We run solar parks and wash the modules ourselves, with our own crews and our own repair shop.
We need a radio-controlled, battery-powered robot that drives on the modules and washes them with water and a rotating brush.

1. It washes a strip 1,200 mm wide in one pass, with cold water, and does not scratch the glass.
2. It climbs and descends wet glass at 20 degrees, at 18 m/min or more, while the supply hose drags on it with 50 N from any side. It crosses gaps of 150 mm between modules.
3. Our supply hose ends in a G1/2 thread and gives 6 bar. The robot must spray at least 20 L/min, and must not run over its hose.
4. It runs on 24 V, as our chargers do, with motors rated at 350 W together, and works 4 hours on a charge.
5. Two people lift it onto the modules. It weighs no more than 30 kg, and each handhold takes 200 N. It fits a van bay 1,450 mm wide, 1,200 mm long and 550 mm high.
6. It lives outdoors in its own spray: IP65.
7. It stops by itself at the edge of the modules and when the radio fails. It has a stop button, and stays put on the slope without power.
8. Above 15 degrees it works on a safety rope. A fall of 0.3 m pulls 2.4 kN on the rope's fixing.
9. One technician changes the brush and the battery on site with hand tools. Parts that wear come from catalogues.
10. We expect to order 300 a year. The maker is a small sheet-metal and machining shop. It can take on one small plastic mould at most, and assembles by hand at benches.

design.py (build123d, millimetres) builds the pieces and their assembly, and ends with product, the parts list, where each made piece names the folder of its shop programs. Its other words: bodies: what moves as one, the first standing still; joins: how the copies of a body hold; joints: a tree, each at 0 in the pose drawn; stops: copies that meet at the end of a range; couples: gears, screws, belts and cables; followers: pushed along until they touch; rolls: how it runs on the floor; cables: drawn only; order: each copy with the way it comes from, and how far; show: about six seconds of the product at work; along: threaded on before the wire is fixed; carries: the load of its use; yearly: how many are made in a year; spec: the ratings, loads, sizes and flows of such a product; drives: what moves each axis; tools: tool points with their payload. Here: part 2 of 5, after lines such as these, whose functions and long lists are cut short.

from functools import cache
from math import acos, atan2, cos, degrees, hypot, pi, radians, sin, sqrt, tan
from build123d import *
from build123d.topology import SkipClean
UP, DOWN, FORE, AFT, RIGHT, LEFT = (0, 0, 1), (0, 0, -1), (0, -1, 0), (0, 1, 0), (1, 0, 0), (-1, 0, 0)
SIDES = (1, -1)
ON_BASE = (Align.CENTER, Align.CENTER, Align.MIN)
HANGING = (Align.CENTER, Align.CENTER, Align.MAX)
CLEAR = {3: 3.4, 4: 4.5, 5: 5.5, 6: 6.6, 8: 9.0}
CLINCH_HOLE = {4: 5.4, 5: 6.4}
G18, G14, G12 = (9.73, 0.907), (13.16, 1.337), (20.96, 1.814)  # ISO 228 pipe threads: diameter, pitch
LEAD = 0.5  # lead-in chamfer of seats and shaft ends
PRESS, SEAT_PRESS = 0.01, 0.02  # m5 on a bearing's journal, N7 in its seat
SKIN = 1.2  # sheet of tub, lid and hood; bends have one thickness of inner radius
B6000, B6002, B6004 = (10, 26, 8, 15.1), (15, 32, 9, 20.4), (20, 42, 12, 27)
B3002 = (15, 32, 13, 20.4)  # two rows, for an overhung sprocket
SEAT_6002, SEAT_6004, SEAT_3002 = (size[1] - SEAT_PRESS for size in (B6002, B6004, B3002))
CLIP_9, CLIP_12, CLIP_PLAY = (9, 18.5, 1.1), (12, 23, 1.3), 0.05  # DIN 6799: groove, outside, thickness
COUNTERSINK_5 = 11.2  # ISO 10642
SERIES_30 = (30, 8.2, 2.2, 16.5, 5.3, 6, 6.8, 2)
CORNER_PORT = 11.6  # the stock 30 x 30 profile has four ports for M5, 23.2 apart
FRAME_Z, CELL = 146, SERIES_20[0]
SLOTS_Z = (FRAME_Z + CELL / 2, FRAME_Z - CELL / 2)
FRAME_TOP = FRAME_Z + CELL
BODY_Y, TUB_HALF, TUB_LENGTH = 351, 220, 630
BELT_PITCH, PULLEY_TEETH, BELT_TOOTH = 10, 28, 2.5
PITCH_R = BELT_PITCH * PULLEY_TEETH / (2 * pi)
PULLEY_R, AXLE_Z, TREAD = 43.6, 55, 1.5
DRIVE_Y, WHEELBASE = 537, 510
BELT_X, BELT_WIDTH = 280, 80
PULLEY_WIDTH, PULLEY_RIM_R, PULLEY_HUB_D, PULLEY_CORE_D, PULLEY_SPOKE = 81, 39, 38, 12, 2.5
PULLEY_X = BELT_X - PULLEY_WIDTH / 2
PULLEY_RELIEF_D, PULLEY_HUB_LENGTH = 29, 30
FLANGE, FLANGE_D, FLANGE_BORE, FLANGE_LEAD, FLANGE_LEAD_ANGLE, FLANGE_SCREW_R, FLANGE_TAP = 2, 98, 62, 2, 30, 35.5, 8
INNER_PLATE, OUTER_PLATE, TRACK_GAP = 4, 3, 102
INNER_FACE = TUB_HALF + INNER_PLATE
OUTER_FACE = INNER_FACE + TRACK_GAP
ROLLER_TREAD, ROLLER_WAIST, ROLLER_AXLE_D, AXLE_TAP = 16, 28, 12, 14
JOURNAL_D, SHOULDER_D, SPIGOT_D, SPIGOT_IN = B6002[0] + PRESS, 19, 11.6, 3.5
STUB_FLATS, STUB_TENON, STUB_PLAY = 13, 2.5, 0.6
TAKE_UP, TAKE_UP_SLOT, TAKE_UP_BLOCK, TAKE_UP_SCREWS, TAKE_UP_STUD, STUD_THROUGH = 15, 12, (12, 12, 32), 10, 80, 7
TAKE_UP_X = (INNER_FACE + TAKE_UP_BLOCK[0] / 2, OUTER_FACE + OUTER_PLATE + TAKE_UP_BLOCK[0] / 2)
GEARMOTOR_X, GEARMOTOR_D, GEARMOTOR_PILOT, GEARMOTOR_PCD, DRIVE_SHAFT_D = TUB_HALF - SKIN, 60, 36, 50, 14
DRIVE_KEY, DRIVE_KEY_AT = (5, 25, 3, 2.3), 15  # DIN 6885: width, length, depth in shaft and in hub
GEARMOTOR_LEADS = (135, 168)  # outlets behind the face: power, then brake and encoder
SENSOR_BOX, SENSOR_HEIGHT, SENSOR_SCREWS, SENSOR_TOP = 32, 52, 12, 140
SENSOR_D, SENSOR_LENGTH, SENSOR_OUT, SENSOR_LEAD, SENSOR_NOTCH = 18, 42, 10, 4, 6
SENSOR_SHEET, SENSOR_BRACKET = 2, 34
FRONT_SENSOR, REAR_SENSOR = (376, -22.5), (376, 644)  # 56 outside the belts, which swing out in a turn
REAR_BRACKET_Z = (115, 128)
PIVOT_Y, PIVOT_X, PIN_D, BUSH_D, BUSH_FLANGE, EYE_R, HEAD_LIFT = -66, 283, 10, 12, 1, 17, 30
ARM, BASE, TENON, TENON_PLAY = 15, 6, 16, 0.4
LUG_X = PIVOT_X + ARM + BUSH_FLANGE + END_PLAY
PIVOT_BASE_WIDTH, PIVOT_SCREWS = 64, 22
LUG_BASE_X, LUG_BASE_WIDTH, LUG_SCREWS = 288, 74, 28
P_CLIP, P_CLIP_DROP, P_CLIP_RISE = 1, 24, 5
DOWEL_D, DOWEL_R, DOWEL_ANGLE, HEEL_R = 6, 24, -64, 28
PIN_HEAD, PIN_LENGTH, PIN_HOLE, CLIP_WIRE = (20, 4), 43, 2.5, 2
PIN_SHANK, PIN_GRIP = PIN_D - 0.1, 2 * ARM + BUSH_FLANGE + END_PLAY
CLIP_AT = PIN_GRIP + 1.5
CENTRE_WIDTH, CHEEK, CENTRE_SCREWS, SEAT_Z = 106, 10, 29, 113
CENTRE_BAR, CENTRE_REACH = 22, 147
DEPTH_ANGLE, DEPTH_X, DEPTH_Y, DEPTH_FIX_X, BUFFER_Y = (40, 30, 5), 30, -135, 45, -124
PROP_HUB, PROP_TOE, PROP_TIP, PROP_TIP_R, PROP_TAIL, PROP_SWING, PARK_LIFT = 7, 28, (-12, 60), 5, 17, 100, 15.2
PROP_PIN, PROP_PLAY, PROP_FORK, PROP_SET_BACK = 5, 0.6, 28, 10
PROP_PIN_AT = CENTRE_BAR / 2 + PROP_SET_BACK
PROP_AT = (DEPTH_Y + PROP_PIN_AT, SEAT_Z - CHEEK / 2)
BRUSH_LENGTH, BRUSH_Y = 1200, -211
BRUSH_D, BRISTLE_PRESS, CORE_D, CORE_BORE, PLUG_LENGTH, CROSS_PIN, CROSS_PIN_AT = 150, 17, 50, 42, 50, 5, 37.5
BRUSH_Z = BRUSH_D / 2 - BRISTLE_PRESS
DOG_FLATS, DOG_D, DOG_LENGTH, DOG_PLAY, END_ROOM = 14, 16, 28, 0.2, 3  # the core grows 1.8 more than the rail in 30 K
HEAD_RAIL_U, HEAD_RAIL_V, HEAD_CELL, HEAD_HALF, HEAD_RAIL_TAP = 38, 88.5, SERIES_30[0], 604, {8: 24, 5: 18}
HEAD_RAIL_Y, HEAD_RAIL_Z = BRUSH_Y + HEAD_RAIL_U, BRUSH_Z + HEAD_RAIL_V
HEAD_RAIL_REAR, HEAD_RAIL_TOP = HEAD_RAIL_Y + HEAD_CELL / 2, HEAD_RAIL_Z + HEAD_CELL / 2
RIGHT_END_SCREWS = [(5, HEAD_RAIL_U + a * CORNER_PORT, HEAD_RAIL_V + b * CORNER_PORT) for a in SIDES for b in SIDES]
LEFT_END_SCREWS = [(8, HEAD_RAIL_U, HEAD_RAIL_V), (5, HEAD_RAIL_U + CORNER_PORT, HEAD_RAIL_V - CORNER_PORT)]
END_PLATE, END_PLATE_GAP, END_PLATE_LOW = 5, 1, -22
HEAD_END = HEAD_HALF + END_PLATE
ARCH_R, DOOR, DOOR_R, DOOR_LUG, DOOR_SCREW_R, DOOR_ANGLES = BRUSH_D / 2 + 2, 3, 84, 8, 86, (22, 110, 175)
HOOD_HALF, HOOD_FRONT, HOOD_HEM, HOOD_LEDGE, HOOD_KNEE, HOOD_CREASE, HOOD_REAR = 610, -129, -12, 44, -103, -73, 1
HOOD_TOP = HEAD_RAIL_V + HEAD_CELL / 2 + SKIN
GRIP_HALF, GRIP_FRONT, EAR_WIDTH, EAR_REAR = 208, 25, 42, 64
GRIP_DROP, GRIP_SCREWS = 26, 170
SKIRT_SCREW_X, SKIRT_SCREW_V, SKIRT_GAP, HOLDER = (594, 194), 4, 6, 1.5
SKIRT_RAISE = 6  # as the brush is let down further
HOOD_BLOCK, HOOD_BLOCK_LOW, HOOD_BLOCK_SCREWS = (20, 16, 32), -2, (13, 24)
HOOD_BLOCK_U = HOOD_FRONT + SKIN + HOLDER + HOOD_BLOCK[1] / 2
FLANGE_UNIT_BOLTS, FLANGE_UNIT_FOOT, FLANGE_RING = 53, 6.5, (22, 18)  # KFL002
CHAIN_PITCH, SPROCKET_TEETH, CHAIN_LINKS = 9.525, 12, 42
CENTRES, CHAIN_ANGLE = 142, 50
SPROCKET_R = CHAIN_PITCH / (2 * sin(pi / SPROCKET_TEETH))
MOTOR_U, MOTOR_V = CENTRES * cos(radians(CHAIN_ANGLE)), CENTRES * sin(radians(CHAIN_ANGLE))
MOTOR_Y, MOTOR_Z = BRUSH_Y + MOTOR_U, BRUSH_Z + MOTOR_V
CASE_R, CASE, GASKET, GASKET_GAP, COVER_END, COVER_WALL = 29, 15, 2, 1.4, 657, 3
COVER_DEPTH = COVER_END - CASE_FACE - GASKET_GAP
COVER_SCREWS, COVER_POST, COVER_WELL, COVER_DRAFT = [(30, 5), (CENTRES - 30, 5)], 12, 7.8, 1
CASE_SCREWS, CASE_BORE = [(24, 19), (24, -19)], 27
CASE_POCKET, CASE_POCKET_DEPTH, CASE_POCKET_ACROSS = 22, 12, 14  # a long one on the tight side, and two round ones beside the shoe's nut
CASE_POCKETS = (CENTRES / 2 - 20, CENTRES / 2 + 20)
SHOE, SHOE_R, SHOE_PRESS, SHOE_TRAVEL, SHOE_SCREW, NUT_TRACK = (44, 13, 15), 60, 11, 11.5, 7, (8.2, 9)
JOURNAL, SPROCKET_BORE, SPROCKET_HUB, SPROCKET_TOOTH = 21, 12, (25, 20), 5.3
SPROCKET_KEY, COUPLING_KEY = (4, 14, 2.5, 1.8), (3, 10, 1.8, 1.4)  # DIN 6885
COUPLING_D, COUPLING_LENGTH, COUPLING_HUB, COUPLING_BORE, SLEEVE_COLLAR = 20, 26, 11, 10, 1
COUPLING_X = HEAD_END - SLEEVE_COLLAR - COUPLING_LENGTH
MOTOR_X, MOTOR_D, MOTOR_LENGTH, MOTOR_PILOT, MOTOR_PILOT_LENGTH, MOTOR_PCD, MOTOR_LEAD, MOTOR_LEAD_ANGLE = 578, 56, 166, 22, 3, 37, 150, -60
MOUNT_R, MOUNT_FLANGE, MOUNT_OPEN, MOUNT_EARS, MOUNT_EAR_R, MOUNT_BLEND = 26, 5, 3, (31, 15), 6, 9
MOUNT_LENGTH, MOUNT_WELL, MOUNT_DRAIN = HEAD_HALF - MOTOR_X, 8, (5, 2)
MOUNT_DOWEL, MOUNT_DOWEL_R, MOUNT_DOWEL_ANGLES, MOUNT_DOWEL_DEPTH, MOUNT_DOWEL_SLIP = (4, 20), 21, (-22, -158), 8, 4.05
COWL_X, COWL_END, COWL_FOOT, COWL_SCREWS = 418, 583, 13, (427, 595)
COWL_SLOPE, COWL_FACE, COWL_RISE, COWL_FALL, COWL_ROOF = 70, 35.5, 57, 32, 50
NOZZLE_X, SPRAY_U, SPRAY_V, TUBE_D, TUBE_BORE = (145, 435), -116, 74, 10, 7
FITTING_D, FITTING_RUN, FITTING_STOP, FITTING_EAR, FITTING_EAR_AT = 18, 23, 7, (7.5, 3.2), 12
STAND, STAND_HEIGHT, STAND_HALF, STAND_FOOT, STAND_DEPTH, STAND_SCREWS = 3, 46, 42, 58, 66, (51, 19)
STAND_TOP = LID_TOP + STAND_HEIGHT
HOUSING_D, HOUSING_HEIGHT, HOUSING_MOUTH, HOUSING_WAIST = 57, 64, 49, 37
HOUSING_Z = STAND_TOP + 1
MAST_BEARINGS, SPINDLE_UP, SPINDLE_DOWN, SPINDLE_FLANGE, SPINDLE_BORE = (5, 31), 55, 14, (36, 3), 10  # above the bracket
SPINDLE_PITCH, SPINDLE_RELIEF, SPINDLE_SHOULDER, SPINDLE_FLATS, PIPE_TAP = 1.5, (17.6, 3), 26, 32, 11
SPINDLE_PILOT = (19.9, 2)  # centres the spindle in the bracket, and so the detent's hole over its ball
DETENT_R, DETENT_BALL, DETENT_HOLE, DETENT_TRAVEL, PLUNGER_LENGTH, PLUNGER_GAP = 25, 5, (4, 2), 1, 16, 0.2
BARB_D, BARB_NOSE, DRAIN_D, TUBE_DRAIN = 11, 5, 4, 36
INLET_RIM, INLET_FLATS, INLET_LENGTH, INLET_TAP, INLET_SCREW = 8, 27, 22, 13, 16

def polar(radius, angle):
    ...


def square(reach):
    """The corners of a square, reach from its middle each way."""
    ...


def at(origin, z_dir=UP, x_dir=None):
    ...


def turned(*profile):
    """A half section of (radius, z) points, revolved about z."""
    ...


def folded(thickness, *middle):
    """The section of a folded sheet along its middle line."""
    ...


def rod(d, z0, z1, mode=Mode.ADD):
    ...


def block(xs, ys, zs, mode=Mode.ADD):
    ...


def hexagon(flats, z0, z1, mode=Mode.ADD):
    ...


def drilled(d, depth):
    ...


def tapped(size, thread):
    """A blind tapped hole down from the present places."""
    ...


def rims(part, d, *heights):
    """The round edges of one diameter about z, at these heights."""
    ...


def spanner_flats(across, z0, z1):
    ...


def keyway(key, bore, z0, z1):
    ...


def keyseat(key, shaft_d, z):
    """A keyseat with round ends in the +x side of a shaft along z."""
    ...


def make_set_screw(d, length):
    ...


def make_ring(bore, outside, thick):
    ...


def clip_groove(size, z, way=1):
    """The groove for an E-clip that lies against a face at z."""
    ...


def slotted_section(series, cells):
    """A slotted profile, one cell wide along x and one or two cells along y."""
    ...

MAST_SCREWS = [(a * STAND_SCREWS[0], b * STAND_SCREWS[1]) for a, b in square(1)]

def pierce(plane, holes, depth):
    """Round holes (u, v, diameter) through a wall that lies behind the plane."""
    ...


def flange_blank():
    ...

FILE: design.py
@cache
def make_pulley_flange():
    """z = 0 lies on the pulley; the rim is bevelled to lead the belt in."""
    with BuildPart() as flange:
        add(flange_blank())
        chamfer(rims(flange, FLANGE_D, 0), FLANGE_LEAD, angle=FLANGE_LEAD_ANGLE, reference=flange.faces().sort_by(Axis.Z)[0])
    return flange.part


IDLER_AXLE_ENDS, AXLE_PLAY = (-SPIGOT_IN, TRACK_GAP), 0.1
IDLER_SHOULDERS = [PULLEY_X - INNER_FACE + z for z in (B6002[2], PULLEY_WIDTH - B6002[2])]
STUB_AXLE = OUTER_FACE + STUB_TENON - PULLEY_X - PULLEY_WIDTH + B6002[2]


@cache
def make_idler_axle():
    with BuildPart() as axle:
        rod(SPIGOT_D, *IDLER_AXLE_ENDS)
        rod(JOURNAL_D, AXLE_PLAY, TRACK_GAP)
        rod(SHOULDER_D, *IDLER_SHOULDERS)
        for z, way in zip(IDLER_SHOULDERS, (-1, 1)):
            clip_groove(CLIP_12, z + way * B6002[2], way)
        chamfer(rims(axle, SPIGOT_D, -SPIGOT_IN) + rims(axle, JOURNAL_D, AXLE_PLAY, TRACK_GAP), LEAD)
        with Locations(at((0, 0, TAKE_UP_X[0] - INNER_FACE), RIGHT)):
            Hole(5 / 2, SHOULDER_D)
        with Locations((0, 0, TRACK_GAP)):
            tapped(8, AXLE_TAP)
    return axle.part


@cache
def make_stub_axle():
    with BuildPart() as axle:
        rod(JOURNAL_D, 0, B6002[2])
        rod(SHOULDER_D, B6002[2], STUB_AXLE)
        chamfer(rims(axle, JOURNAL_D, 0) + rims(axle, SHOULDER_D, STUB_AXLE), LEAD)
        spanner_flats(STUB_FLATS, STUB_AXLE - STUB_TENON, STUB_AXLE)
        Hole(8 / 2)
    return axle.part


@cache
def make_take_up_block():
    with BuildPart() as part:
        Box(*TAKE_UP_BLOCK)
        with Locations(at((0, 0, 0), AFT)):
            Hole(CLEAR[5] / 2)
        with Locations(*[at((0, 0, s * TAKE_UP_SCREWS), RIGHT) for s in SIDES]):
            Hole(4 / 2)
    return part.part


def along_loop(run, span, radius):
    """Place and heading after a run round two wheels span apart, from the top of the one at the origin; the other lies toward -x."""
    wrap = pi * radius
    for wheel, start in ((0, 90), (-span, -90)):
        if run <= wrap + span:
            angle = start - degrees(min(run, wrap) / radius)
            return Pos(wheel, 0) * Rot(0, 0, angle) * Pos(0, -max(run - wrap, 0))
        run -= wrap + span


@cache
def make_track_belt():
    """T10 belt with a diamond-pattern rubber facing, about the drive pulley; x of each place on it points outward."""
    back, diamond, rows = AXLE_Z - TREAD, BELT_WIDTH / 5, 172
    tip, length = PULLEY_R - BELT_TOOTH, 2 * (WHEELBASE + pi * back)
    tread = []
    for count in (5, 6):
        with BuildPart() as row:
            with BuildSketch(Plane.YZ.offset(back - 1)):
                with GridLocations(0, diamond, 1, count):
                    RegularPolygon(0.4 * diamond, 4)
                Rectangle(diamond, BELT_WIDTH - 1, mode=Mode.INTERSECT)
            extrude(amount=TREAD + 1)
        tread.append(row.part)
    places = [along_loop((k + 0.5) * length / rows, WHEELBASE, back) for k in range(rows)]
    places = [p * Pos(0 if -WHEELBASE + 0.01 < p.position.X < -0.01 else -0.4, 0) for p in places]
    with BuildPart() as belt:
        with BuildSketch():
            with Locations((-WHEELBASE / 2, 0)):
                SlotCenterToCenter(WHEELBASE, 2 * back)
                SlotCenterToCenter(WHEELBASE, 2 * PULLEY_R, mode=Mode.SUBTRACT)
            with Locations(*[along_loop(k * BELT_PITCH, WHEELBASE, PITCH_R) for k in range(PULLEY_TEETH + 2 * WHEELBASE // BELT_PITCH)]):
                Polygon((tip, -1.75), (PULLEY_R + 1, -3), (PULLEY_R + 1, 3), (tip, 1.75), align=None)
        extrude(amount=BELT_WIDTH / 2, both=True)
        add([stud for k, place in enumerate(places) for stud in (place * tread[k % 2]).solids()], clean=False)
    return belt.part


@cache
def make_track_gearmotor():
    """Planetary gearhead, motor, brake and encoder behind the face z = 0; x points up."""
    with BuildPart() as case:
        add(turned((0, -188), (26, -188), (28, -186), (28, -153), (29, -153), (29, -66), (GEARMOTOR_D / 2, -66), (GEARMOTOR_D / 2, 0), (GEARMOTOR_PILOT / 2, 0), (GEARMOTOR_PILOT / 2, 5), (10.03, 5), (10.03, -25), (0, -25)))
        with Locations(*square(GEARMOTOR_PCD / sqrt(8))):
            rod(5, -14, 0, Mode.SUBTRACT)
        with Locations(*[at((25, 0, -back), RIGHT) for back in GEARMOTOR_LEADS]):
            rod(13, 0, 10)
    return case.part


OUTPUT_END = PULLEY_X - GEARMOTOR_X + PULLEY_HUB_LENGTH - 0.5


@cache
def make_track_output():
    collar, end = PULLEY_X - GEARMOTOR_X, OUTPUT_END
    with BuildPart() as shaft:
        rod(20, -24.9, collar)
        rod(DRIVE_SHAFT_D - 0.02, collar, end)
        chamfer(rims(shaft, DRIVE_SHAFT_D - 0.02, end), LEAD)
        add(keyseat(DRIVE_KEY, DRIVE_SHAFT_D, collar + DRIVE_KEY_AT), mode=Mode.SUBTRACT)
        rod(6, end - 17, end, Mode.SUBTRACT)
    return shaft.part


# ---------------------------------------------------------------- edge sensors

def sensor_holes(x, y):
    return [(x + a, y + b, CLEAR[3]) for a, b in square(SENSOR_SCREWS)]


@cache
def make_front_sensor_bracket():
    """Hooks over the beam; the origin is the beam's upper front edge."""
    half, shelf = SENSOR_SHEET / 2, SENSOR_TOP - FRAME_TOP
    section = folded(SENSOR_SHEET, (CELL, half), (-half, half), (-half, shelf + half), (FRONT_SENSOR[1] - SENSOR_BRACKET / 2, shelf + half))
    with BuildPart() as bracket:
        extrude(Plane.YZ * section, amount=SENSOR_BRACKET / 2, both=True)
        pierce(Plane.XY.offset(SENSOR_SHEET), [(0, CELL / 2, CLEAR[5])], SENSOR_SHEET)
        pierce(Plane.XZ.offset(SENSOR_SHEET), [(0, -CELL / 2, CLEAR[5])], SENSOR_SHEET)
        pierce(Plane.XY.offset(shelf + SENSOR_SHEET), sensor_holes(0, FRONT_SENSOR[1]), SENSOR_SHEET)
    return bracket.part


@cache
def make_rear_sensor_bracket():
    """The origin lies on the tub's wall, level with the housing's top."""
    half, reach = SENSOR_SHEET / 2, REAR_SENSOR[0] - TUB_HALF
    with BuildPart() as bracket:
        extrude(Plane.XZ * folded(SENSOR_SHEET, (half, REAR_BRACKET_Z[0] - SENSOR_TOP - 8), (half, half), (reach + SENSOR_BRACKET / 2, half)), amount=SENSOR_BRACKET / 2, both=True)
        pierce(Plane.XY.offset(SENSOR_SHEET), sensor_holes(reach, 0), SENSOR_SHEET)
        pierce(Plane.YZ.offset(SENSOR_SHEET), [(0, z - SENSOR_TOP, CLEAR[4]) for z in REAR_BRACKET_Z], SENSOR_SHEET)
    return bracket.part


SENSOR_TAP, SENSOR_SCREW_TAP = SENSOR_LENGTH - SENSOR_OUT + 3, 10


@cache
def make_sensor_housing():
    with BuildPart() as housing:
        Box(SENSOR_BOX, SENSOR_BOX, SENSOR_HEIGHT, align=HANGING)
        Hole((SENSOR_D - 1) / 2)
        rod(SENSOR_D, -SENSOR_HEIGHT, SENSOR_TAP - SENSOR_HEIGHT, Mode.SUBTRACT)  # M18 x 1 for the sensor
        with Locations(*square(SENSOR_SCREWS)):
            tapped(3, SENSOR_SCREW_TAP)
        block((0, SENSOR_BOX / 2), (-SENSOR_NOTCH / 2, SENSOR_NOTCH / 2), (-SENSOR_NOTCH, 0), Mode.SUBTRACT)  # the plug passes the bore, and its lead is laid in here
    return housing.part


@cache
def make_edge_sensor():
    return turned((0, 1), (7, 1), (7, 0), (SENSOR_D / 2, 0), (SENSOR_D / 2, SENSOR_LENGTH), (0, SENSOR_LENGTH))


# ---------------------------------------------------------------- head pivot and depth stop

def bracket_base(width, height, mortise_x, holes):
    with BuildPart() as base:
        with BuildSketch():
            RectangleRounded(width, height, 2)
            with Locations((mortise_x, 0)):
                Rectangle(ARM + TENON_PLAY, TENON + TENON_PLAY, mode=Mode.SUBTRACT)
            for x, y, d in holes:
                with Locations((x, y)):
                    Circle(d / 2, mode=Mode.SUBTRACT)
        extrude(amount=BASE)
    return base.part


@cache
def make_pivot_base():
    return bracket_base(PIVOT_BASE_WIDTH, 2 * CELL, 0, [(s * PIVOT_SCREWS, z - FRAME_Z, 6) for s in SIDES for z in SLOTS_Z])


@cache
def make_lug_base():
    return bracket_base(LUG_BASE_WIDTH, HEAD_CELL, LUG_X - LUG_BASE_X, [(s * LUG_SCREWS, 0, CLEAR[6]) for s in SIDES])


@cache
def make_pivot_arm():
    """About the pin: x aft, y up."""
    root, dowel = -PIVOT_Y - BASE, polar(DOWEL_R, DOWEL_ANGLE)
    with BuildPart() as arm:
        with BuildSketch():
            Circle(EYE_R)
            Polygon((0, EYE_R), (0, -EYE_R), (dowel[0] - 6, dowel[1] - 9), (dowel[0] + 10, dowel[1] - 9), (root, 1 - CELL), (root, CELL - 1), align=None)
            with Locations((root, 0)):
                Rectangle(2 * (BASE - 1), TENON)
        extrude(amount=ARM / 2, both=True)
        Hole(BUSH_D / 2)
        with Locations(dowel):
            Hole(DOWEL_D / 2)
    return arm.part


@cache
def make_head_lug():
    """About the pin: x aft, y up. The heel comes down on the dowel at full lift."""
    root, rise = HEAD_RAIL_REAR + BASE - PIVOT_Y, HEAD_RAIL_Z - FRAME_Z
    with BuildPart() as lug:
        with BuildSketch():
            Circle(EYE_R)
            Polygon((0, EYE_R), (root, rise + HEAD_CELL / 2 - 1), (root, rise - HEAD_CELL / 2 + 1), (0, -EYE_R), align=None)
            with Locations((root, rise)):
                Rectangle(2 * (BASE - 1), TENON)
            with Locations(Location((0, 0), DOWEL_ANGLE + HEAD_LIFT)):
                Polygon((0, DOWEL_D / 2), (HEEL_R, DOWEL_D / 2), (HEEL_R, 9), (5, EYE_R - 1), align=None)
        extrude(amount=ARM / 2, both=True)
        Hole(PIN_D / 2)
    return lug.part


@cache
def make_p_clip():
    """Holds the brush motor's cable under a lug screw; the cable runs along x."""
    with BuildPart() as clip:
        block((-6, 6), (-7, P_CLIP_DROP), (0, P_CLIP))
        Hole(CLEAR[6] / 2)
        with Locations(at((0, P_CLIP_DROP, P_CLIP_RISE), RIGHT)):
            rod(9.6, -6, 6)
            rod(7.1, -6, 6, Mode.SUBTRACT)
    return clip.part


@cache
def make_pivot_bush():
    inside, outside = (PIN_D + 0.04) / 2, (BUSH_D + 0.06) / 2
    return turned((inside, -ARM), (outside, -ARM), (outside, 0), (9, 0), (9, BUSH_FLANGE), (inside, BUSH_FLANGE))


@cache
def make_pivot_pin():
    with BuildPart() as pin:
        rod(PIN_HEAD[0], 0, PIN_HEAD[1])
        rod(PIN_SHANK, -PIN_LENGTH, 0)
        chamfer(rims(pin, PIN_SHANK, -PIN_LENGTH) + rims(pin, PIN_HEAD[0], PIN_HEAD[1]), 2 * LEAD)
        with Locations(at((0, 0, -CLIP_AT), RIGHT)):
            Hole(PIN_HOLE / 2, PIN_D)
    return pin.part


CENTRE_INSIDE = CENTRE_WIDTH - 2 * CHEEK


def make_centre_back():
    with BuildPart() as back:
        with BuildSketch():
            with Locations((0, (FRAME_TOP + SEAT_Z) / 2 - FRAME_Z)):
                Rectangle(CENTRE_INSIDE, FRAME_TOP - SEAT_Z)
            with Locations(*[(s * CENTRE_SCREWS, z - FRAME_Z) for s in SIDES for z in SLOTS_Z]):
                Circle(6 / 2, mode=Mode.SUBTRACT)
        extrude(amount=BASE)
    return back.part


@cache
def make_centre_cheek():
    """x aft from the beam's face, y up from the seat."""
    top = FRAME_TOP - SEAT_Z
    with BuildPart() as cheek:
        with BuildSketch() as side:
            Polygon((0, top), (-14, top), (-62, 0), (-CENTRE_REACH, 0), (-CENTRE_REACH, -CHEEK), (-62, -16), (0, -16), align=None)
            fillet([v for v in side.vertices() if -CENTRE_REACH < v.X < 0], 10)
        extrude(amount=CHEEK / 2, both=True)
        with Locations((PROP_AT[0], PROP_AT[1] - SEAT_Z)):
            Hole(CLEAR[5] / 2)  # passes the prop's pin and its punch
    return cheek.part


def make_centre_bar():
    with BuildPart() as bar:
        Box(CENTRE_INSIDE, CENTRE_BAR, BASE, align=HANGING)
    return bar.part


def depth_bar_blank():
    with BuildPart() as blank:
        with BuildSketch() as plan:
            Rectangle(CENTRE_INSIDE, CENTRE_BAR)
            Rectangle(PROP_FORK, PROP_PIN_AT + PROP_HUB, align=(Align.CENTER, Align.MIN))
            fillet(plan.vertices().group_by(Axis.Y)[-1], 2)
            with Locations((0, CENTRE_BAR / 2)):
                Rectangle(CHEEK + PROP_PLAY, PROP_PIN_AT, align=(Align.CENTER, Align.MIN), mode=Mode.SUBTRACT)
        extrude(amount=-CHEEK)
    return blank.part


def make_depth_bar():
    """Carries the two depth screws, and the parking prop in a fork behind; z = 0 is its top."""
    with BuildPart() as bar:
        add(depth_bar_blank())
        with GridLocations(2 * DEPTH_X, 0, 2, 1):
            Hole(6 / 2)
        with Locations(at((0, PROP_PIN_AT, -CHEEK / 2), RIGHT)):
            Hole(PROP_PIN / 2)
    return bar.part


PROP_BORE = PROP_PIN + 0.3


def make_parking_prop():
    """About its pin, x aft and y up, lying on its tail. Swung up past centre it stands on its toe, and the head is let down on its tip."""
    face, tip = CHEEK / 2, Vector(PROP_TIP)
    with BuildPart() as prop:
        with BuildSketch():
            Circle(PROP_HUB)
            with Locations(Location((0, 0), -PROP_SWING)):
                Polygon((0, face), (PROP_HUB, 0), tip + polar(PROP_TIP_R, 20), tip + polar(PROP_TIP_R, 170), (PROP_HUB - PROP_TOE, 3 * face), (-PROP_TOE, 2 * face), (-PROP_TOE, face), align=None)
            with Locations(tip.rotate(Axis.Z, -PROP_SWING)):
                Circle(PROP_TIP_R)
            Polygon((0, -face), (-PROP_TAIL, -face), (-PROP_TAIL, -2 * face), (0, -2 * face), (3 * face, -face), align=None)
        extrude(amount=CHEEK / 2, both=True)
        Hole(PROP_BORE / 2)
    return prop.part


def make_depth_angle():
    """Lies on its long leg; the origin is the middle of its outer corner."""
    long, short, wall = DEPTH_ANGLE
    with BuildPart() as angle:
        with BuildSketch(Plane.YZ):
            Polygon((0, 0), (long, 0), (long, wall), (wall, wall), (wall, short), (0, short), align=None)
        extrude(amount=CENTRE_WIDTH / 2, both=True)
        pierce(Plane.XZ, [(s * DEPTH_FIX_X, HEAD_CELL / 2, CLEAR[6]) for s in SIDES], wall)
    return angle.part


# ---------------------------------------------------------------- brush head

def make_head_rail():
    with BuildPart() as rail:
        extrude(Plane.YZ * slotted_section(SERIES_30, 1), amount=HEAD_HALF, both=True)
        for s, screws in zip(SIDES, (RIGHT_END_SCREWS, LEFT_END_SCREWS)):
            for size, u, v in screws:
                with Locations(at((s * HEAD_HALF, u - HEAD_RAIL_U, v - HEAD_RAIL_V), (s, 0, 0))):
                    Hole(size / 2, HEAD_RAIL_TAP[size])
    return rail.part


def make_hood():
    half, back = SKIN / 2, HEAD_RAIL_U + HEAD_CELL / 2
    top, root = HOOD_TOP - half, back - 2 * SKIN
    section = folded(SKIN, (HOOD_FRONT + half, HOOD_HEM), (HOOD_FRONT + half, HOOD_LEDGE - half), (HOOD_KNEE, HOOD_LEDGE - half), (HOOD_CREASE, top), (HOOD_REAR, top))
    flange = folded(SKIN, (root, top), (back + half, top), (back + half, HOOD_TOP - GRIP_DROP))
    with BuildPart() as hood:
        extrude(Plane.YZ * section, amount=HOOD_HALF, both=True)
        with BuildSketch(Plane.XY.offset(HOOD_TOP)):
            with Locations(*[(s * (GRIP_HALF + EAR_WIDTH / 2), (HOOD_REAR + EAR_REAR) / 2) for s in SIDES]):
                Rectangle(EAR_WIDTH, EAR_REAR - HOOD_REAR)
            with Locations((0, (GRIP_FRONT + root) / 2)):
                Rectangle(2 * GRIP_HALF, root - GRIP_FRONT)
        extrude(amount=-SKIN)
        extrude(Plane.YZ * flange, amount=GRIP_HALF - 2, both=True)
        pierce(Plane.XZ.offset(-HOOD_FRONT), [(s * x, SKIRT_SCREW_V, CLEAR[4]) for x in SKIRT_SCREW_X for s in SIDES], SKIN)
        pierce(Plane.XY.offset(HOOD_LEDGE), [(s * x, SPRAY_U, 10) for x in NOZZLE_X for s in SIDES], SKIN)
        pierce(Plane.XZ.offset(-back), [(s * x, HEAD_RAIL_V, CLEAR[6]) for x in (GRIP_SCREWS, DEPTH_FIX_X) for s in SIDES], SKIN)
    return hood.part


END_PLATE_INSET = SKIN + END_PLATE_GAP
END_PLATE_TOP = HOOD_TOP - END_PLATE_INSET
DOOR_SCREWS = [polar(DOOR_SCREW_R, angle) for angle in DOOR_ANGLES]


def on_head(along, across):
    """A place of the chain case, in u and v."""
    return tuple(Vector(along, across).rotate(Axis.Z, CHAIN_ANGLE))[:2]


# The motor mount's two screws and two dowels, about the motor's axis in u and v
MOUNT_SCREWS = [on_head(-MOUNT_EARS[0], s * MOUNT_EARS[1]) for s in SIDES]
MOUNT_DOWELS = [polar(MOUNT_DOWEL_R, angle) for angle in MOUNT_DOWEL_ANGLES]


def end_plate(rear, holes):
    """Follows the hood from its hem to its top, and goes on round these corners."""
    front, ledge = HOOD_FRONT + END_PLATE_INSET + HOLDER, HOOD_LEDGE - END_PLATE_INSET
    with BuildPart() as plate:
        with BuildSketch() as face:
            Polygon((-CASE_R, END_PLATE_LOW), (front, HOOD_BLOCK_LOW), (front, ledge), (HOOD_KNEE + 1.5, ledge), (HOOD_CREASE + 1.5, END_PLATE_TOP), *rear, align=None)
            fillet(face.vertices(), 4)
            for u, v, d in holes + [(HOOD_BLOCK_U, v, CLEAR[4]) for v in HOOD_BLOCK_SCREWS]:
                with Locations((u, v)):
                    Circle(d / 2, mode=Mode.SUBTRACT)
        extrude(amount=END_PLATE)
    return plate.part


def make_left_end_plate():
    """An arch through which the brush is drawn out."""
    back = DOOR_SCREW_R + 10
    holes = [(0, 0, 2 * ARCH_R)] + [(u, v, CLEAR[size]) for size, u, v in LEFT_END_SCREWS] + [(u, v, CLINCH_HOLE[5]) for u, v in DOOR_SCREWS]
    return end_plate([(HEAD_RAIL_U + HEAD_CELL / 2 + 4, END_PLATE_TOP), (back, HOOD_LEDGE), (back, 12), (CASE_R, END_PLATE_LOW)], holes)


def make_brush_door():
    """Shuts the arch, and comes off with the idle bearing and its stub."""
    with BuildPart() as door:
        with BuildSketch() as face:
            Circle(DOOR_R)
            with Locations((0, END_PLATE_LOW)):
                Rectangle(2 * DOOR_R, DOOR_R, align=(Align.CENTER, Align.MAX), mode=Mode.SUBTRACT)
            with Locations(*DOOR_SCREWS):
                Circle(DOOR_LUG)
            fillet([v for v in face.vertices() if abs(hypot(v.X, v.Y) - DOOR_R) < 0.01 and abs(v.Y) > 0.01], 4)
        extrude(amount=DOOR)
        holes = [(0, 0, FLANGE_RING[0])] + [(s * FLANGE_UNIT_BOLTS / 2, 0, CLEAR[6]) for s in SIDES] + [(u, v, CLEAR[5]) for u, v in DOOR_SCREWS]
        pierce(Plane.XY.offset(DOOR), holes, DOOR)
    return door.part


def right_end_blank():
    """Lies behind the chain case, and shuts both its bearings and the shoe's nut in."""
    top, back = HEAD_RAIL_V + CORNER_PORT + 7.5, MOTOR_U + MOUNT_R + 1
    holes = [(0, 0, CASE_BORE), (MOTOR_U, MOTOR_V, CASE_BORE)] + [(*on_head(*place), CLEAR[5]) for place in CASE_SCREWS]
    holes += [(MOTOR_U + u, MOTOR_V + v, CLEAR[5]) for u, v in MOUNT_SCREWS] + [(MOTOR_U + u, MOTOR_V + v, MOUNT_DOWEL[0] + 1) for u, v in MOUNT_DOWELS]
    return end_plate([(HOOD_REAR + 4, END_PLATE_TOP), (HOOD_REAR + 14, top), (back, top), (back, MOTOR_V - 12), (18, END_PLATE_LOW)], holes)


def make_right_end_plate():
    with BuildPart() as plate:
        add(right_end_blank())
        with Locations(*[(u, v, END_PLATE) for _, u, v in RIGHT_END_SCREWS]):
            CounterSinkHole(CLEAR[5] / 2, COUNTERSINK_5 / 2, counter_sink_angle=90)
    return plate.part


HOOD_BLOCK_TAP = 10

@cache
def make_hood_block():
    """x inward from the end plate, y aft, z up from its foot."""
    with BuildPart() as part:
        Box(*HOOD_BLOCK, align=ON_BASE)
        with Locations(at((0, 0, SKIRT_SCREW_V - HOOD_BLOCK_LOW), AFT)):
            Hole(4 / 2)
        with Locations(*[at((-HOOD_BLOCK[0] / 2, 0, v - HOOD_BLOCK_LOW), LEFT) for v in HOOD_BLOCK_SCREWS]):
            tapped(4, HOOD_BLOCK_TAP)
    return part.part


def make_skirt_holder():
    """The aluminium h-profile of the strip brush; y aft from the hood's inner face, z up from its hem."""
    with BuildPart() as holder:
        with BuildSketch(Plane.YZ):
            Polygon((0, -4), (7, -4), (7, 3.5), (HOLDER, 3.5), (HOLDER, 24), (0, 24), align=None)
        extrude(amount=HOOD_HALF, both=True)
        add(make_skirt_bristles(), mode=Mode.SUBTRACT)
        with BuildSketch(Plane.XZ):
            with Locations(*[(s * x, SKIRT_SCREW_V - HOOD_HEM - SKIRT_RAISE / 2) for x in SKIRT_SCREW_X for s in SIDES]):
                SlotCenterToCenter(SKIRT_RAISE, CLEAR[4], rotation=90)
        extrude(amount=-HOLDER, mode=Mode.SUBTRACT)
    return holder.part


@cache
def make_skirt_bristles():
    low = SKIRT_GAP - BRUSH_Z - HOOD_HEM
    with BuildPart() as bristles:
        block((-HOOD_HALF, HOOD_HALF), (2.2, 4.8), (low, 0))
        block((1 - HOOD_HALF, HOOD_HALF - 1), (1.3, 5.7), (-2.5, 2))
    return bristles.part


def make_roller_brush():
    """Sixteen staggered rows of nylon tufts in a plastic tube, along z."""
    pitch, spread, rows, repeat = 25, 9, 16, 100
    root, tip = CORE_D / 2 - 1, sqrt(BRUSH_D ** 2 / 4 - spread ** 2)
    with BuildPart() as stretch:
        Cylinder(CORE_D / 2, repeat, rotation=(0, 0, 45), align=ON_BASE)
        Hole(CORE_BORE / 2)
        with Locations(*[Rot(0, 0, 360 * (row + 0.5) / rows) * at((0, 0, (k + 0.25 + row % 2 / 2) * pitch), RIGHT) for row in range(rows) for k in range(repeat // pitch)]):
            add(turned((0, root), (3, root), (spread, tip), (0, tip)), clean=False)
        block((-BRUSH_D, BRUSH_D), (-BRUSH_D, -BRUSH_Z), (-pitch, repeat + pitch), Mode.SUBTRACT)
    first, *others = [Pos(0, 0, z) * stretch.solid() for z in range(-BRUSH_LENGTH // 2, BRUSH_LENGTH // 2, repeat)]
    with BuildPart() as brush, SkipClean():
        add(first.fuse(*others, glue=True), clean=False)
        with Locations(*[at((0, 0, s * (BRUSH_LENGTH / 2 - CROSS_PIN_AT)), RIGHT) for s in SIDES]):
            Hole(CROSS_PIN / 2, CORE_D)
    return brush.part


PLUG_D, STUB_D = CORE_BORE - 0.1, B6002[0] - 0.03


@cache
def make_brush_plug():
    """Stays pinned in its brush, and slides onto the stub's hexagon."""
    with BuildPart() as plug:
        rod(PLUG_D, -PLUG_LENGTH, 0)
        Hole(DOG_FLATS / 2)
        chamfer(rims(plug, PLUG_D, 0, -PLUG_LENGTH) + rims(plug, DOG_FLATS, 0), 2 * LEAD)
        hexagon(DOG_FLATS + DOG_PLAY, -PLUG_LENGTH, 0, Mode.SUBTRACT)
        with Locations(at((0, 0, -CROSS_PIN_AT), RIGHT)):
            Hole(CROSS_PIN / 2, CORE_D)
    return plug.part


def dog(root):
    """The hexagon that enters the brush's plug, whose face is z = 0."""
    with BuildPart() as part:
        rod(DOG_D, -DOG_LENGTH, root)
        chamfer(rims(part, DOG_D, -DOG_LENGTH), 3 * LEAD)
        hexagon(DOG_FLATS, -DOG_LENGTH, root, Mode.INTERSECT)
    return part.part


DOOR_FACE = HEAD_END + DOOR
IDLE_COLLAR = DOOR_FACE + 1 - BRUSH_LENGTH / 2
IDLE_END = IDLE_COLLAR + FLANGE_RING[1] + 1


def make_idle_stub():
    """The brush floats on it, and has room to grow toward its collar."""
    with BuildPart() as stub:
        rod(SHOULDER_D, END_ROOM, IDLE_COLLAR)
        rod(STUB_D, IDLE_COLLAR, IDLE_END)
        chamfer(rims(stub, STUB_D, IDLE_END), 2 * LEAD)
        add(dog(END_ROOM))
    return stub.part


SPROCKET_SEAT_D, SPROCKET_END = SPROCKET_BORE - 0.02, JOURNAL + SPROCKET_HUB[1] + 1
SPROCKET_KEY_AT = JOURNAL + SPROCKET_HUB[1] / 2 + 1


def sprocket_end():
    """Journal, clip groove and keyed seat, from the bearing's shoulder at z = 0."""
    with BuildPart() as end:
        rod(JOURNAL_D, 0, JOURNAL)
        clip_groove(CLIP_12, B3002[2])
        rod(SPROCKET_SEAT_D, JOURNAL, SPROCKET_END)
        chamfer(rims(end, JOURNAL_D, JOURNAL) + rims(end, SPROCKET_SEAT_D, SPROCKET_END), LEAD)
        add(keyseat(SPROCKET_KEY, SPROCKET_BORE, SPROCKET_KEY_AT), mode=Mode.SUBTRACT)
    return end.part


STUB_COLLAR, SLEEVE_LENGTH = HEAD_END - BRUSH_LENGTH / 2, COUPLING_HUB + SLEEVE_COLLAR
COUPLING_SEAT_D, COUPLING_HUBS = COUPLING_BORE - 0.02, (COUPLING_HUB / 2, COUPLING_LENGTH - COUPLING_HUB / 2)


def make_drive_stub():
    with BuildPart() as stub:
        add(dog(0))
        rod(SHOULDER_D, 0, STUB_COLLAR)
        with Locations((0, 0, STUB_COLLAR)):
            add(sprocket_end())
    return stub.part


def make_sleeve_shaft():
    """Carries the coupling on one side of its bearing, and the upper sprocket on the other."""
    with BuildPart() as shaft:
        rod(COUPLING_SEAT_D, 0, COUPLING_HUB)
        chamfer(rims(shaft, COUPLING_SEAT_D, 0), LEAD)
        add(keyseat(COUPLING_KEY, COUPLING_BORE, COUPLING_HUB / 2), mode=Mode.SUBTRACT)
        rod(SHOULDER_D, COUPLING_HUB, SLEEVE_LENGTH)
        with Locations((0, 0, SLEEVE_LENGTH)):
            add(sprocket_end())
    return shaft.part


def make_coupling():
    """Oldham coupling: two keyed hubs and the cross slide between them."""
    with BuildPart() as coupling:
        rod(COUPLING_D, 0, COUPLING_LENGTH)
        Hole(COUPLING_BORE / 2)
        chamfer(rims(coupling, COUPLING_D, 0, COUPLING_LENGTH) + rims(coupling, COUPLING_BORE, 0, COUPLING_LENGTH), LEAD)
        keyway(COUPLING_KEY, COUPLING_BORE, 0, COUPLING_LENGTH)
        with Locations((0, 0, COUPLING_HUB), (0, 0, COUPLING_LENGTH - COUPLING_HUB - 0.2)):
            add(make_ring(COUPLING_D - 1, COUPLING_D, 0.2), mode=Mode.SUBTRACT)
        with Locations(*[at((0, COUPLING_D / 2, z), AFT) for z in COUPLING_HUBS]):
            Hole(4 / 2, COUPLING_D / 2)
    return coupling.part


def make_flange_unit():
    with BuildPart() as unit:
        with BuildSketch() as foot:
            Polygon((0, 19), (-43, 0), (0, -19), (43, 0), align=None)
            fillet(foot.vertices().filter_by(lambda v: abs(v.X) > 1), 6.4)
            fillet(foot.vertices().filter_by(lambda v: abs(v.X) < 1), 16)
        extrude(amount=FLANGE_UNIT_FOOT)
        rod(36, 0, 11.5)
        Hole((FLANGE_RING[0] + 0.1) / 2)
        with GridLocations(FLANGE_UNIT_BOLTS, 0, 2, 1):
            Hole(7 / 2)
    return unit.part


FLANGE_RING_SCREW = 15.5


def make_flange_unit_ring():
    with BuildPart() as ring:
        add(make_ring(B6002[0], *FLANGE_RING))
        with Locations(at((11, 0, FLANGE_RING_SCREW - 1), RIGHT)):
            Hole(4 / 2, 6)
    return ring.part


def case_outline(radius):
    with BuildSketch() as outline:
        with Locations((CENTRES / 2, 0)):
            SlotCenterToCenter(CENTRES, 2 * radius)
    return outline.sketch


CHAIN_ROLLER, CHAIN_INSIDE, CHAIN_PLATE = 6.35, 5.72, (8.2, 2.4)  # ISO 606, 06B-1
SHOE_FACE = SHOE_PRESS - SPROCKET_R - CHAIN_PLATE[0] / 2
SHOE_AT = (CENTRES / 2, SHOE_FACE - SHOE_SCREW)
SHOE_SLOT = (SHOE_AT[1] - 1, SHOE_AT[1] + SHOE_TRAVEL)
CASE_THREADS = CASE_SCREWS + [(CENTRES - MOUNT_EARS[0], s * MOUNT_EARS[1]) for s in SIDES]
CASE_DOWELS = [(CENTRES + x, y) for x, y in (polar(MOUNT_DOWEL_R, angle - CHAIN_ANGLE) for angle in MOUNT_DOWEL_ANGLES)]
DOWEL_DRILL, DOWEL_SPARE = MOUNT_DOWEL[0] - 0.2, 1.5


def dowel_hole(d):
    """Drilled and reamed, down from the present places."""
    drilled(DOWEL_DRILL, MOUNT_DOWEL_DEPTH + DOWEL_SPARE)
    rod(d, -MOUNT_DOWEL_DEPTH, 0, Mode.SUBTRACT)


def chain_case_blank():
    with BuildPart() as blank:
        extrude(case_outline(CASE_R), amount=CASE)
        with Locations((0, 0), (CENTRES, 0)):
            Hole(CASE_BORE / 2)
    return blank.part


def make_chain_case():
    """The bearing seats, the pockets and the track of the shoe's nut are open to z = 0, where the end plate shuts them."""
    with BuildPart() as case:
        add(chain_case_blank())
        with Locations((0, 0), (CENTRES, 0)):
            Hole(SEAT_3002 / 2, B3002[2])
        chamfer([e for e in case.edges().filter_by(GeomType.CIRCLE).group_by(Axis.Z)[0] if abs(2 * e.radius - SEAT_3002) < 0.01], LEAD)
        for width, beyond, depth in ((CLEAR[5], 0, CASE), (NUT_TRACK[0], 1, NUT_TRACK[1])):
            with BuildSketch():
                with Locations((SHOE_AT[0], sum(SHOE_SLOT) / 2)):
                    SlotCenterToCenter(SHOE_SLOT[1] - SHOE_SLOT[0] + 2 * beyond, width, rotation=90)
            extrude(amount=depth, mode=Mode.SUBTRACT)
        with BuildSketch():
            SlotCenterPoint((CENTRES / 2, CASE_POCKET_ACROSS), (CASE_POCKETS[1], CASE_POCKET_ACROSS), CASE_POCKET)
            with Locations(*[(x, -CASE_POCKET_ACROSS) for x in CASE_POCKETS]):
                Circle(CASE_POCKET / 2)
        extrude(amount=CASE_POCKET_DEPTH, mode=Mode.SUBTRACT)
        pierce(Plane.XY.offset(CASE), [(x, y, 5) for x, y in CASE_THREADS] + [(x, y, 4) for x, y in COVER_SCREWS], CASE)
        with Locations(*[at((x, y, 0), DOWN) for x, y in CASE_DOWELS]):
            dowel_hole(MOUNT_DOWEL_SLIP)
    return case.part


def make_chain_shoe():
    """About its screw; the chain's plates run on its arched face."""
    with BuildPart() as shoe:
        with BuildSketch() as side:
            with Locations((0, SHOE_SCREW)):
                Rectangle(*SHOE[:2], align=(Align.CENTER, Align.MAX))
            with Locations((0, SHOE_SCREW - SHOE_R)):
                Circle(SHOE_R, mode=Mode.INTERSECT)
            fillet([v for v in side.vertices() if abs(v.X) > 1], 3)
        extrude(amount=SHOE[2])
        Hole(CLEAR[5] / 2)
    return shoe.part


def make_case_gasket():
    """Closed-cell EPDM sponge at its free height; the cover squeezes it by 30%."""
    with BuildPart() as gasket:
        extrude(case_outline(CASE_R), amount=GASKET)
        extrude(case_outline(CASE_R - 4), amount=GASKET, mode=Mode.SUBTRACT)
    return gasket.part


def cover_form(inset):
    """The cover's outside as a solid, or its inside one wall further in."""
    with BuildPart() as form:
        extrude(case_outline(CASE_R - inset), amount=COVER_DEPTH - inset, taper=COVER_DRAFT)
        fillet(form.faces().sort_by(Axis.Z)[-1].edges(), 1 if inset else 3)
    return form.part


def cover_wells():
    """The screws' wells and holes."""
    floor, hole = COVER_WALL - GASKET_GAP, CLEAR[4] / 2
    mouth = COVER_WELL / 2 + (COVER_DEPTH - floor) * tan(radians(COVER_DRAFT))
    well = turned((0, -GASKET_GAP), (hole, -GASKET_GAP), (hole + 0.05, floor), (COVER_WELL / 2, floor), (mouth, COVER_DEPTH), (0, COVER_DEPTH))
    return [Pos(x, y) * well for x, y in COVER_SCREWS]


def make_chain_cover():
    with BuildPart() as cover:
        add(cover_form(0))
        add(cover_form(COVER_WALL), mode=Mode.SUBTRACT)
        with Locations(*[(x, y, -GASKET_GAP) for x, y in COVER_SCREWS]):  # the posts reach the case, and set the gasket's squeeze
            Cone(COVER_POST / 2, COVER_POST / 2 + COVER_DEPTH * tan(radians(COVER_DRAFT)), COVER_DEPTH, align=ON_BASE)
        fillet([e for e in cover.edges().filter_by(GeomType.CIRCLE) if e.radius < COVER_POST and abs(e.arc_center.Z - COVER_DEPTH + COVER_WALL) < 0.01], 1)
        add(cover_wells(), mode=Mode.SUBTRACT)
    return cover.part


SPROCKET_SCREW_AT = 14


@cache
def make_sprocket():
    with BuildPart() as sprocket:
        with BuildSketch():
            Circle(SPROCKET_R + 2.4)
            with PolarLocations(SPROCKET_R, SPROCKET_TEETH, CHAIN_ANGLE):
                Circle(CHAIN_ROLLER / 2 + 0.05, mode=Mode.SUBTRACT)
                Polygon((-1.2, -2.95), (4, -5.6), (4, 5.6), (-1.2, 2.95), align=None, mode=Mode.SUBTRACT)
        extrude(amount=SPROCKET_TOOTH)
        rod(SPROCKET_HUB[0], 0, SPROCKET_HUB[1])
        Hole(SPROCKET_BORE / 2)
        keyway(SPROCKET_KEY, SPROCKET_BORE, 0, SPROCKET_HUB[1])
        with Locations(at((-SPROCKET_HUB[0] / 2, 0, SPROCKET_SCREW_AT), LEFT)):
            Hole(5 / 2, SPROCKET_HUB[0] / 2)
    return sprocket.part


def chain_line(out=0):
    """The chain's pitch line, or a line further out: the tight strand, the motor's sprocket, the slack strand over the shoe, the brush's sprocket."""
    bend = SHOE_R + CHAIN_PLATE[0] / 2
    shoe, motor = Vector(CENTRES / 2, SHOE_FACE - SHOE_R), Vector(CENTRES, 0)
    lean = degrees(atan2(shoe.Y, shoe.X) - acos((SPROCKET_R + bend) / shoe.length)) + 90
    wheel, arch = SPROCKET_R + out, bend - out
    with BuildLine() as line:
        tight = Line((0, wheel), (CENTRES, wheel))
        upper = ThreePointArc(tight @ 1, motor + (wheel, 0), motor + polar(wheel, -90 - lean))
        onto = Line(upper @ 1, shoe + polar(arch, 90 - lean))
        over = ThreePointArc(onto @ 1, shoe + (0, arch), shoe + polar(arch, 90 + lean))
        off = Line(over @ 1, polar(wheel, lean - 90))
        ThreePointArc(off @ 1, (-wheel, 0), tight @ 0)
    return line.line, Wire([onto.edge(), over.edge(), off.edge()])


def make_chain():
    span = (CHAIN_LINKS - SPROCKET_TEETH) // 2
    wrap = [polar(SPROCKET_R, 90 + k * 360 / SPROCKET_TEETH) for k in range(SPROCKET_TEETH // 2 + 1)]
    slack, first = chain_line()[1], 0.7 * CHAIN_PITCH
    pins = wrap + [(CENTRES - x, y) for x, y in wrap] + [(k * CENTRES / span, SPROCKET_R) for k in range(1, span)]
    pins += [slack @ ((first + k * (slack.length - 2 * first) / (span - 2)) / slack.length) for k in range(span - 1)]
    outside, inside = (chain_line(s * CHAIN_PLATE[0] / 2)[0].edges() for s in SIDES)
    with BuildPart() as chain:
        with BuildSketch(Plane.XY.offset(CHAIN_INSIDE / 2), Plane.XY.offset(-CHAIN_INSIDE / 2 - CHAIN_PLATE[1])):
            make_face(outside)
            make_face(inside, mode=Mode.SUBTRACT)
        extrude(amount=CHAIN_PLATE[1], dir=UP)
        with Locations(*pins):
            Cylinder(CHAIN_ROLLER / 2, CHAIN_INSIDE)
            Cylinder(3.3 / 2, 12.5)
    return chain.part


MOTOR_SCREWS = square(MOTOR_PCD / sqrt(8))


def mount_outline():
    """A disc for the motor, and a foot along the chain case for two screws."""
    reach, half = (ear + MOUNT_EAR_R for ear in MOUNT_EARS)
    with BuildSketch() as outline:
        Circle(MOUNT_R)
        Rectangle(reach, 2 * half, rotation=CHAIN_ANGLE, align=(Align.MAX, Align.CENTER))
        along = Axis((0, 0, 0), polar(1, CHAIN_ANGLE))
        fillet(outline.vertices().group_by(along)[1], MOUNT_BLEND)
        fillet(outline.vertices().group_by(along)[0], MOUNT_EAR_R)
    return outline.sketch


def make_motor_mount():
    """Takes the motor's pilot at z = 0, and is dowelled to the chain case; open above the coupling, for its set screws."""
    with BuildPart() as mount:
        extrude(mount_outline(), amount=MOUNT_LENGTH)
        block((-2 * MOUNT_R, 2 * MOUNT_R), (-MOUNT_OPEN, 2 * MOUNT_R), (MOUNT_FLANGE, MOUNT_LENGTH), Mode.SUBTRACT)
        Hole(MOTOR_PILOT / 2)
        chamfer(rims(mount, MOTOR_PILOT, 0), LEAD)
        with Locations(*[(u, v, MOUNT_LENGTH) for u, v in MOTOR_SCREWS]):
            CounterBoreHole(CLEAR[4] / 2, MOUNT_WELL / 2, MOUNT_LENGTH - MOUNT_FLANGE)
        with Locations(*MOUNT_SCREWS):
            Hole(CLEAR[5] / 2)
        with Locations(*[(u, v, MOUNT_LENGTH) for u, v in MOUNT_DOWELS]):
            dowel_hole(MOUNT_DOWEL[0])
        block((-MOUNT_DRAIN[0] / 2, MOUNT_DRAIN[0] / 2), (-2 * MOUNT_R, 0), (MOUNT_LENGTH - MOUNT_DRAIN[1], MOUNT_LENGTH), Mode.SUBTRACT)
    return mount.part


def make_motor_cowl():
    """About the motor's axis (x), with its face at x = 0: a foot on the rail, and a roof over the motor."""
    foot, rail = HEAD_RAIL_TOP + SKIN / 2 - MOTOR_Z, HEAD_RAIL_Y - MOTOR_Y
    heel = Vector((foot * cos(radians(COWL_SLOPE)) - COWL_FACE) / sin(radians(COWL_SLOPE)), foot)
    ridge, start = heel + polar(COWL_RISE, COWL_SLOPE), COWL_X - MOTOR_X
    with BuildPart() as cowl:
        extrude(Plane.YZ.offset(start) * folded(SKIN, (rail - COWL_FOOT, foot), heel, ridge, ridge + polar(COWL_ROOF, -COWL_FALL)), amount=COWL_END - COWL_X, dir=RIGHT)
        block((start, HEAD_HALF - MOTOR_X - 1), (rail - COWL_FOOT, rail + 10), (foot - SKIN / 2, foot + SKIN / 2))
        pierce(Plane.XY.offset(foot + SKIN / 2), [(x - MOTOR_X, rail, CLEAR[6]) for x in COWL_SCREWS], SKIN)
    return cowl.part


def make_brush_gearmotor():
    """Planetary gearhead and motor behind the face z = 0."""
    with BuildPart() as case:
        add(turned((0, -MOTOR_LENGTH), (MOTOR_D / 2 - 2, -MOTOR_LENGTH), (MOTOR_D / 2, 2 - MOTOR_LENGTH), (MOTOR_D / 2, -52), (MOTOR_D / 2 - 2, -52), (MOTOR_D / 2 - 2, 0), (MOTOR_PILOT / 2 - 0.02, 0), (MOTOR_PILOT / 2 - 0.02, MOTOR_PILOT_LENGTH), (6.03, MOTOR_PILOT_LENGTH), (6.03, -20), (0, -20)))
        with Locations(*MOTOR_SCREWS):
            rod(4, -12, 0, Mode.SUBTRACT)
        with Locations(Rot(0, 0, MOTOR_LEAD_ANGLE) * at((MOTOR_D / 2 - 3, 0, -MOTOR_LEAD), RIGHT)):
            rod(13, 0, 8)
    return case.part


def make_brush_output():
    start = COUPLING_X - MOTOR_X
    with BuildPart() as shaft:
        rod(12, -19.9, start - 1)
        rod(COUPLING_SEAT_D, 0, start + COUPLING_HUB)
        chamfer(rims(shaft, COUPLING_SEAT_D, start + COUPLING_HUB), LEAD)
        add(keyseat(COUPLING_KEY, COUPLING_BORE, start + COUPLING_HUBS[0]), mode=Mode.SUBTRACT)
    return shaft.part


# ---------------------------------------------------------------- water

def push_in_port():
    """A 10 mm push-in socket along +z, with its release ring."""
    return turned((0, 0), (FITTING_D / 2 - 1, 0), (FITTING_D / 2, 4), (FITTING_D / 2, FITTING_RUN - 4), (FITTING_D / 2 - 2, FITTING_RUN - 4), (FITTING_D / 2 - 2, FITTING_RUN - 2), (FITTING_D / 2, FITTING_RUN - 2), (FITTING_D / 2, FITTING_RUN), (0, FITTING_RUN))


@cache
def make_fitting(ports, stem=0, thread=G18, webs=False):
    """A push-in fitting: sockets the given ways, and a threaded stem whose shoulder lies at z = -stem."""
    sockets, branch = [at((0, 0, 0), way) for way in ports], -1 if stem else 1
    with BuildPart() as fitting:
        Sphere(FITTING_D / 2 - 0.5, rotation=(20, 30, 0))
        with Locations(*sockets):
            add(push_in_port())
        if webs:
            with BuildSketch(Plane.XZ):
                Polygon((-FITTING_RUN + 5, 0), (0, branch * (FITTING_RUN - 1)), (FITTING_RUN - 5, 0), align=None)
                with Locations(*[(s * FITTING_EAR_AT, branch * FITTING_EAR_AT) for s in SIDES]):
                    Circle(FITTING_EAR[0] / 2)
                    Circle(FITTING_EAR[1] / 2, mode=Mode.SUBTRACT)
            extrude(amount=2.5, both=True)
        if stem:
            rod(FITTING_D - 2.5, 5 - stem, 0)
            hexagon(thread[0] + 4.3, -stem, 5 - stem)
            rod(thread[0], -stem - 8, -stem)
            rod(thread[0] - 4.2, -stem - 8, 0, Mode.SUBTRACT)
        with Locations(*sockets):
            rod(TUBE_BORE + 1, -2, FITTING_RUN, Mode.SUBTRACT)
            rod(TUBE_D, FITTING_STOP, FITTING_RUN, Mode.SUBTRACT)
    return fitting.part


@cache
def make_nozzle():
    with BuildPart() as nozzle:
        hexagon(14, -10, 0)
        add(turned((0, -16), (3.5, -16), (5.5, -13), (5.5, -10), (0, -10)))
        rod(G18[0], -8.5, 0, Mode.SUBTRACT)
        rod(2.5, -16, 0, Mode.SUBTRACT)
        block((-6, 6), (-0.6, 0.6), (-16, -14), Mode.SUBTRACT)
    return nozzle.part


SPRAY_TUBES = (NOZZLE_X[0] - 2 * FITTING_STOP, NOZZLE_X[1] - NOZZLE_X[0] - 2 * FITTING_STOP)


@cache
def make_spray_tube(length):
    with BuildPart() as tube:
        rod(TUBE_D, 0, length)
        Hole(TUBE_BORE / 2)
    return tube.part


def make_mast_bracket():
    half, leg = STAND / 2, STAND_HALF - STAND / 2
    side = [(leg, STAND_HEIGHT - half), (leg, half), (STAND_FOOT, half)]
    with BuildPart() as bracket:
        extrude(Plane.XZ * folded(STAND, *[(-x, z) for x, z in side[::-1]], *side), amount=STAND_DEPTH / 2, both=True)
        pierce(Plane.XY.offset(STAND_HEIGHT), [(0, 0, B6004[0] + 0.2), (0, DETENT_R, 8)], STAND)
        pierce(Plane.XY.offset(STAND), [(x, y, CLEAR[5]) for x, y in MAST_SCREWS], STAND)
    return bracket.part


SPINDLE_NUT = MAST_BEARINGS[1] + B6004[2]
SPINDLE_GROOVES = (-SPINDLE_PILOT[1] - SPINDLE_RELIEF[1], SPINDLE_NUT - 1)
PIPE_DRILL, PIPE_DEPTH = {G14: 11.8, G12: 19.1}, {G14: PIPE_TAP + 4, G12: INLET_TAP + 5}


def pipe_port(thread, depth):
    drilled(PIPE_DRILL[thread], PIPE_DEPTH[thread])
    rod(thread[0], -depth, 0, Mode.SUBTRACT)


def make_mast_spindle():
    """M20 x 1.5 at both ends; z = 0 lies on the bracket."""
    with BuildPart() as spindle:
        rod(B6004[0], -SPINDLE_DOWN, SPINDLE_UP)
        chamfer(rims(spindle, B6004[0], -SPINDLE_DOWN, SPINDLE_UP), 2 * LEAD)
        rod(B6004[0] + PRESS, 0, SPINDLE_GROOVES[1])
        rod(SPINDLE_FLANGE[0], 0, SPINDLE_FLANGE[1])
        spanner_flats(SPINDLE_FLATS, 0, SPINDLE_FLANGE[1])
        rod(SPINDLE_SHOULDER, 0, MAST_BEARINGS[0])
        with Locations(*[(0, 0, z) for z in SPINDLE_GROOVES]):
            add(make_ring(SPINDLE_RELIEF[0], B6004[0] + 1, SPINDLE_RELIEF[1]), mode=Mode.SUBTRACT)
        with Locations((0, 0, -SPINDLE_PILOT[1])):
            add(make_ring(SPINDLE_PILOT[0], B6004[0] + 1, SPINDLE_PILOT[1]), mode=Mode.SUBTRACT)
        Hole(SPINDLE_BORE / 2)
        with Locations(at((0, 0, -SPINDLE_DOWN), DOWN), (0, 0, SPINDLE_UP)):
            pipe_port(G14, PIPE_TAP)
    return spindle.part


BEARING_GAP, SPACER_PLAY = MAST_BEARINGS[1] - MAST_BEARINGS[0] - B6004[2], 0.2


def make_bearing_spacer():
    """Between the two inner rings, so that the nut does not load the balls."""
    with BuildPart() as spacer:
        rod(SPINDLE_SHOULDER, 0, BEARING_GAP)
        Hole((B6004[0] + SPACER_PLAY) / 2)
    return spacer.part


HOUSING_SEATS = [STAND_TOP - HOUSING_Z + z for z in (MAST_BEARINGS[0] + B6004[2], MAST_BEARINGS[1], SPINDLE_NUT)]
HOUSING_DRAIN = HOUSING_SEATS[2] + DRAIN_D / 2 + 0.5


def make_mast_housing():
    lower, upper, mouth = HOUSING_SEATS
    with BuildPart() as housing:
        rod(HOUSING_D, 0, HOUSING_HEIGHT)
        Hole(HOUSING_WAIST / 2)
        rod(SEAT_6004, 0, lower, Mode.SUBTRACT)
        rod(SEAT_6004, upper, mouth, Mode.SUBTRACT)
        rod(HOUSING_MOUTH, mouth, HOUSING_HEIGHT, Mode.SUBTRACT)
        chamfer(rims(housing, SEAT_6004, 0, mouth) + rims(housing, HOUSING_D, 0, HOUSING_HEIGHT), LEAD)
        with Locations(at((HOUSING_D / 2, 0, HOUSING_DRAIN), RIGHT)):
            Hole(DRAIN_D / 2, (HOUSING_D - HOUSING_MOUTH) / 2 + 0.5)  # lets the rain off the bearing into the tube
        with Locations(at((DETENT_R, 0, 0), DOWN)):
            drilled(*DETENT_HOLE)  # the plunger's ball drops in here when the mast points aft
    return housing.part


def make_detent_plunger():
    """z = 0 lies on the housing's foot."""
    with BuildPart() as plunger:
        with Locations(at((0, 0, -PLUNGER_GAP - PLUNGER_LENGTH), DOWN)):
            add(make_set_screw(8, PLUNGER_LENGTH))
        rod(DETENT_BALL + 0.04, -DETENT_BALL - 0.1, 0, Mode.SUBTRACT)
    return plunger.part


def make_detent_ball():
    with BuildPart() as ball:
        with Locations((0, 0, -DETENT_BALL / 2)):
            Sphere(DETENT_BALL / 2)
    return ball.part
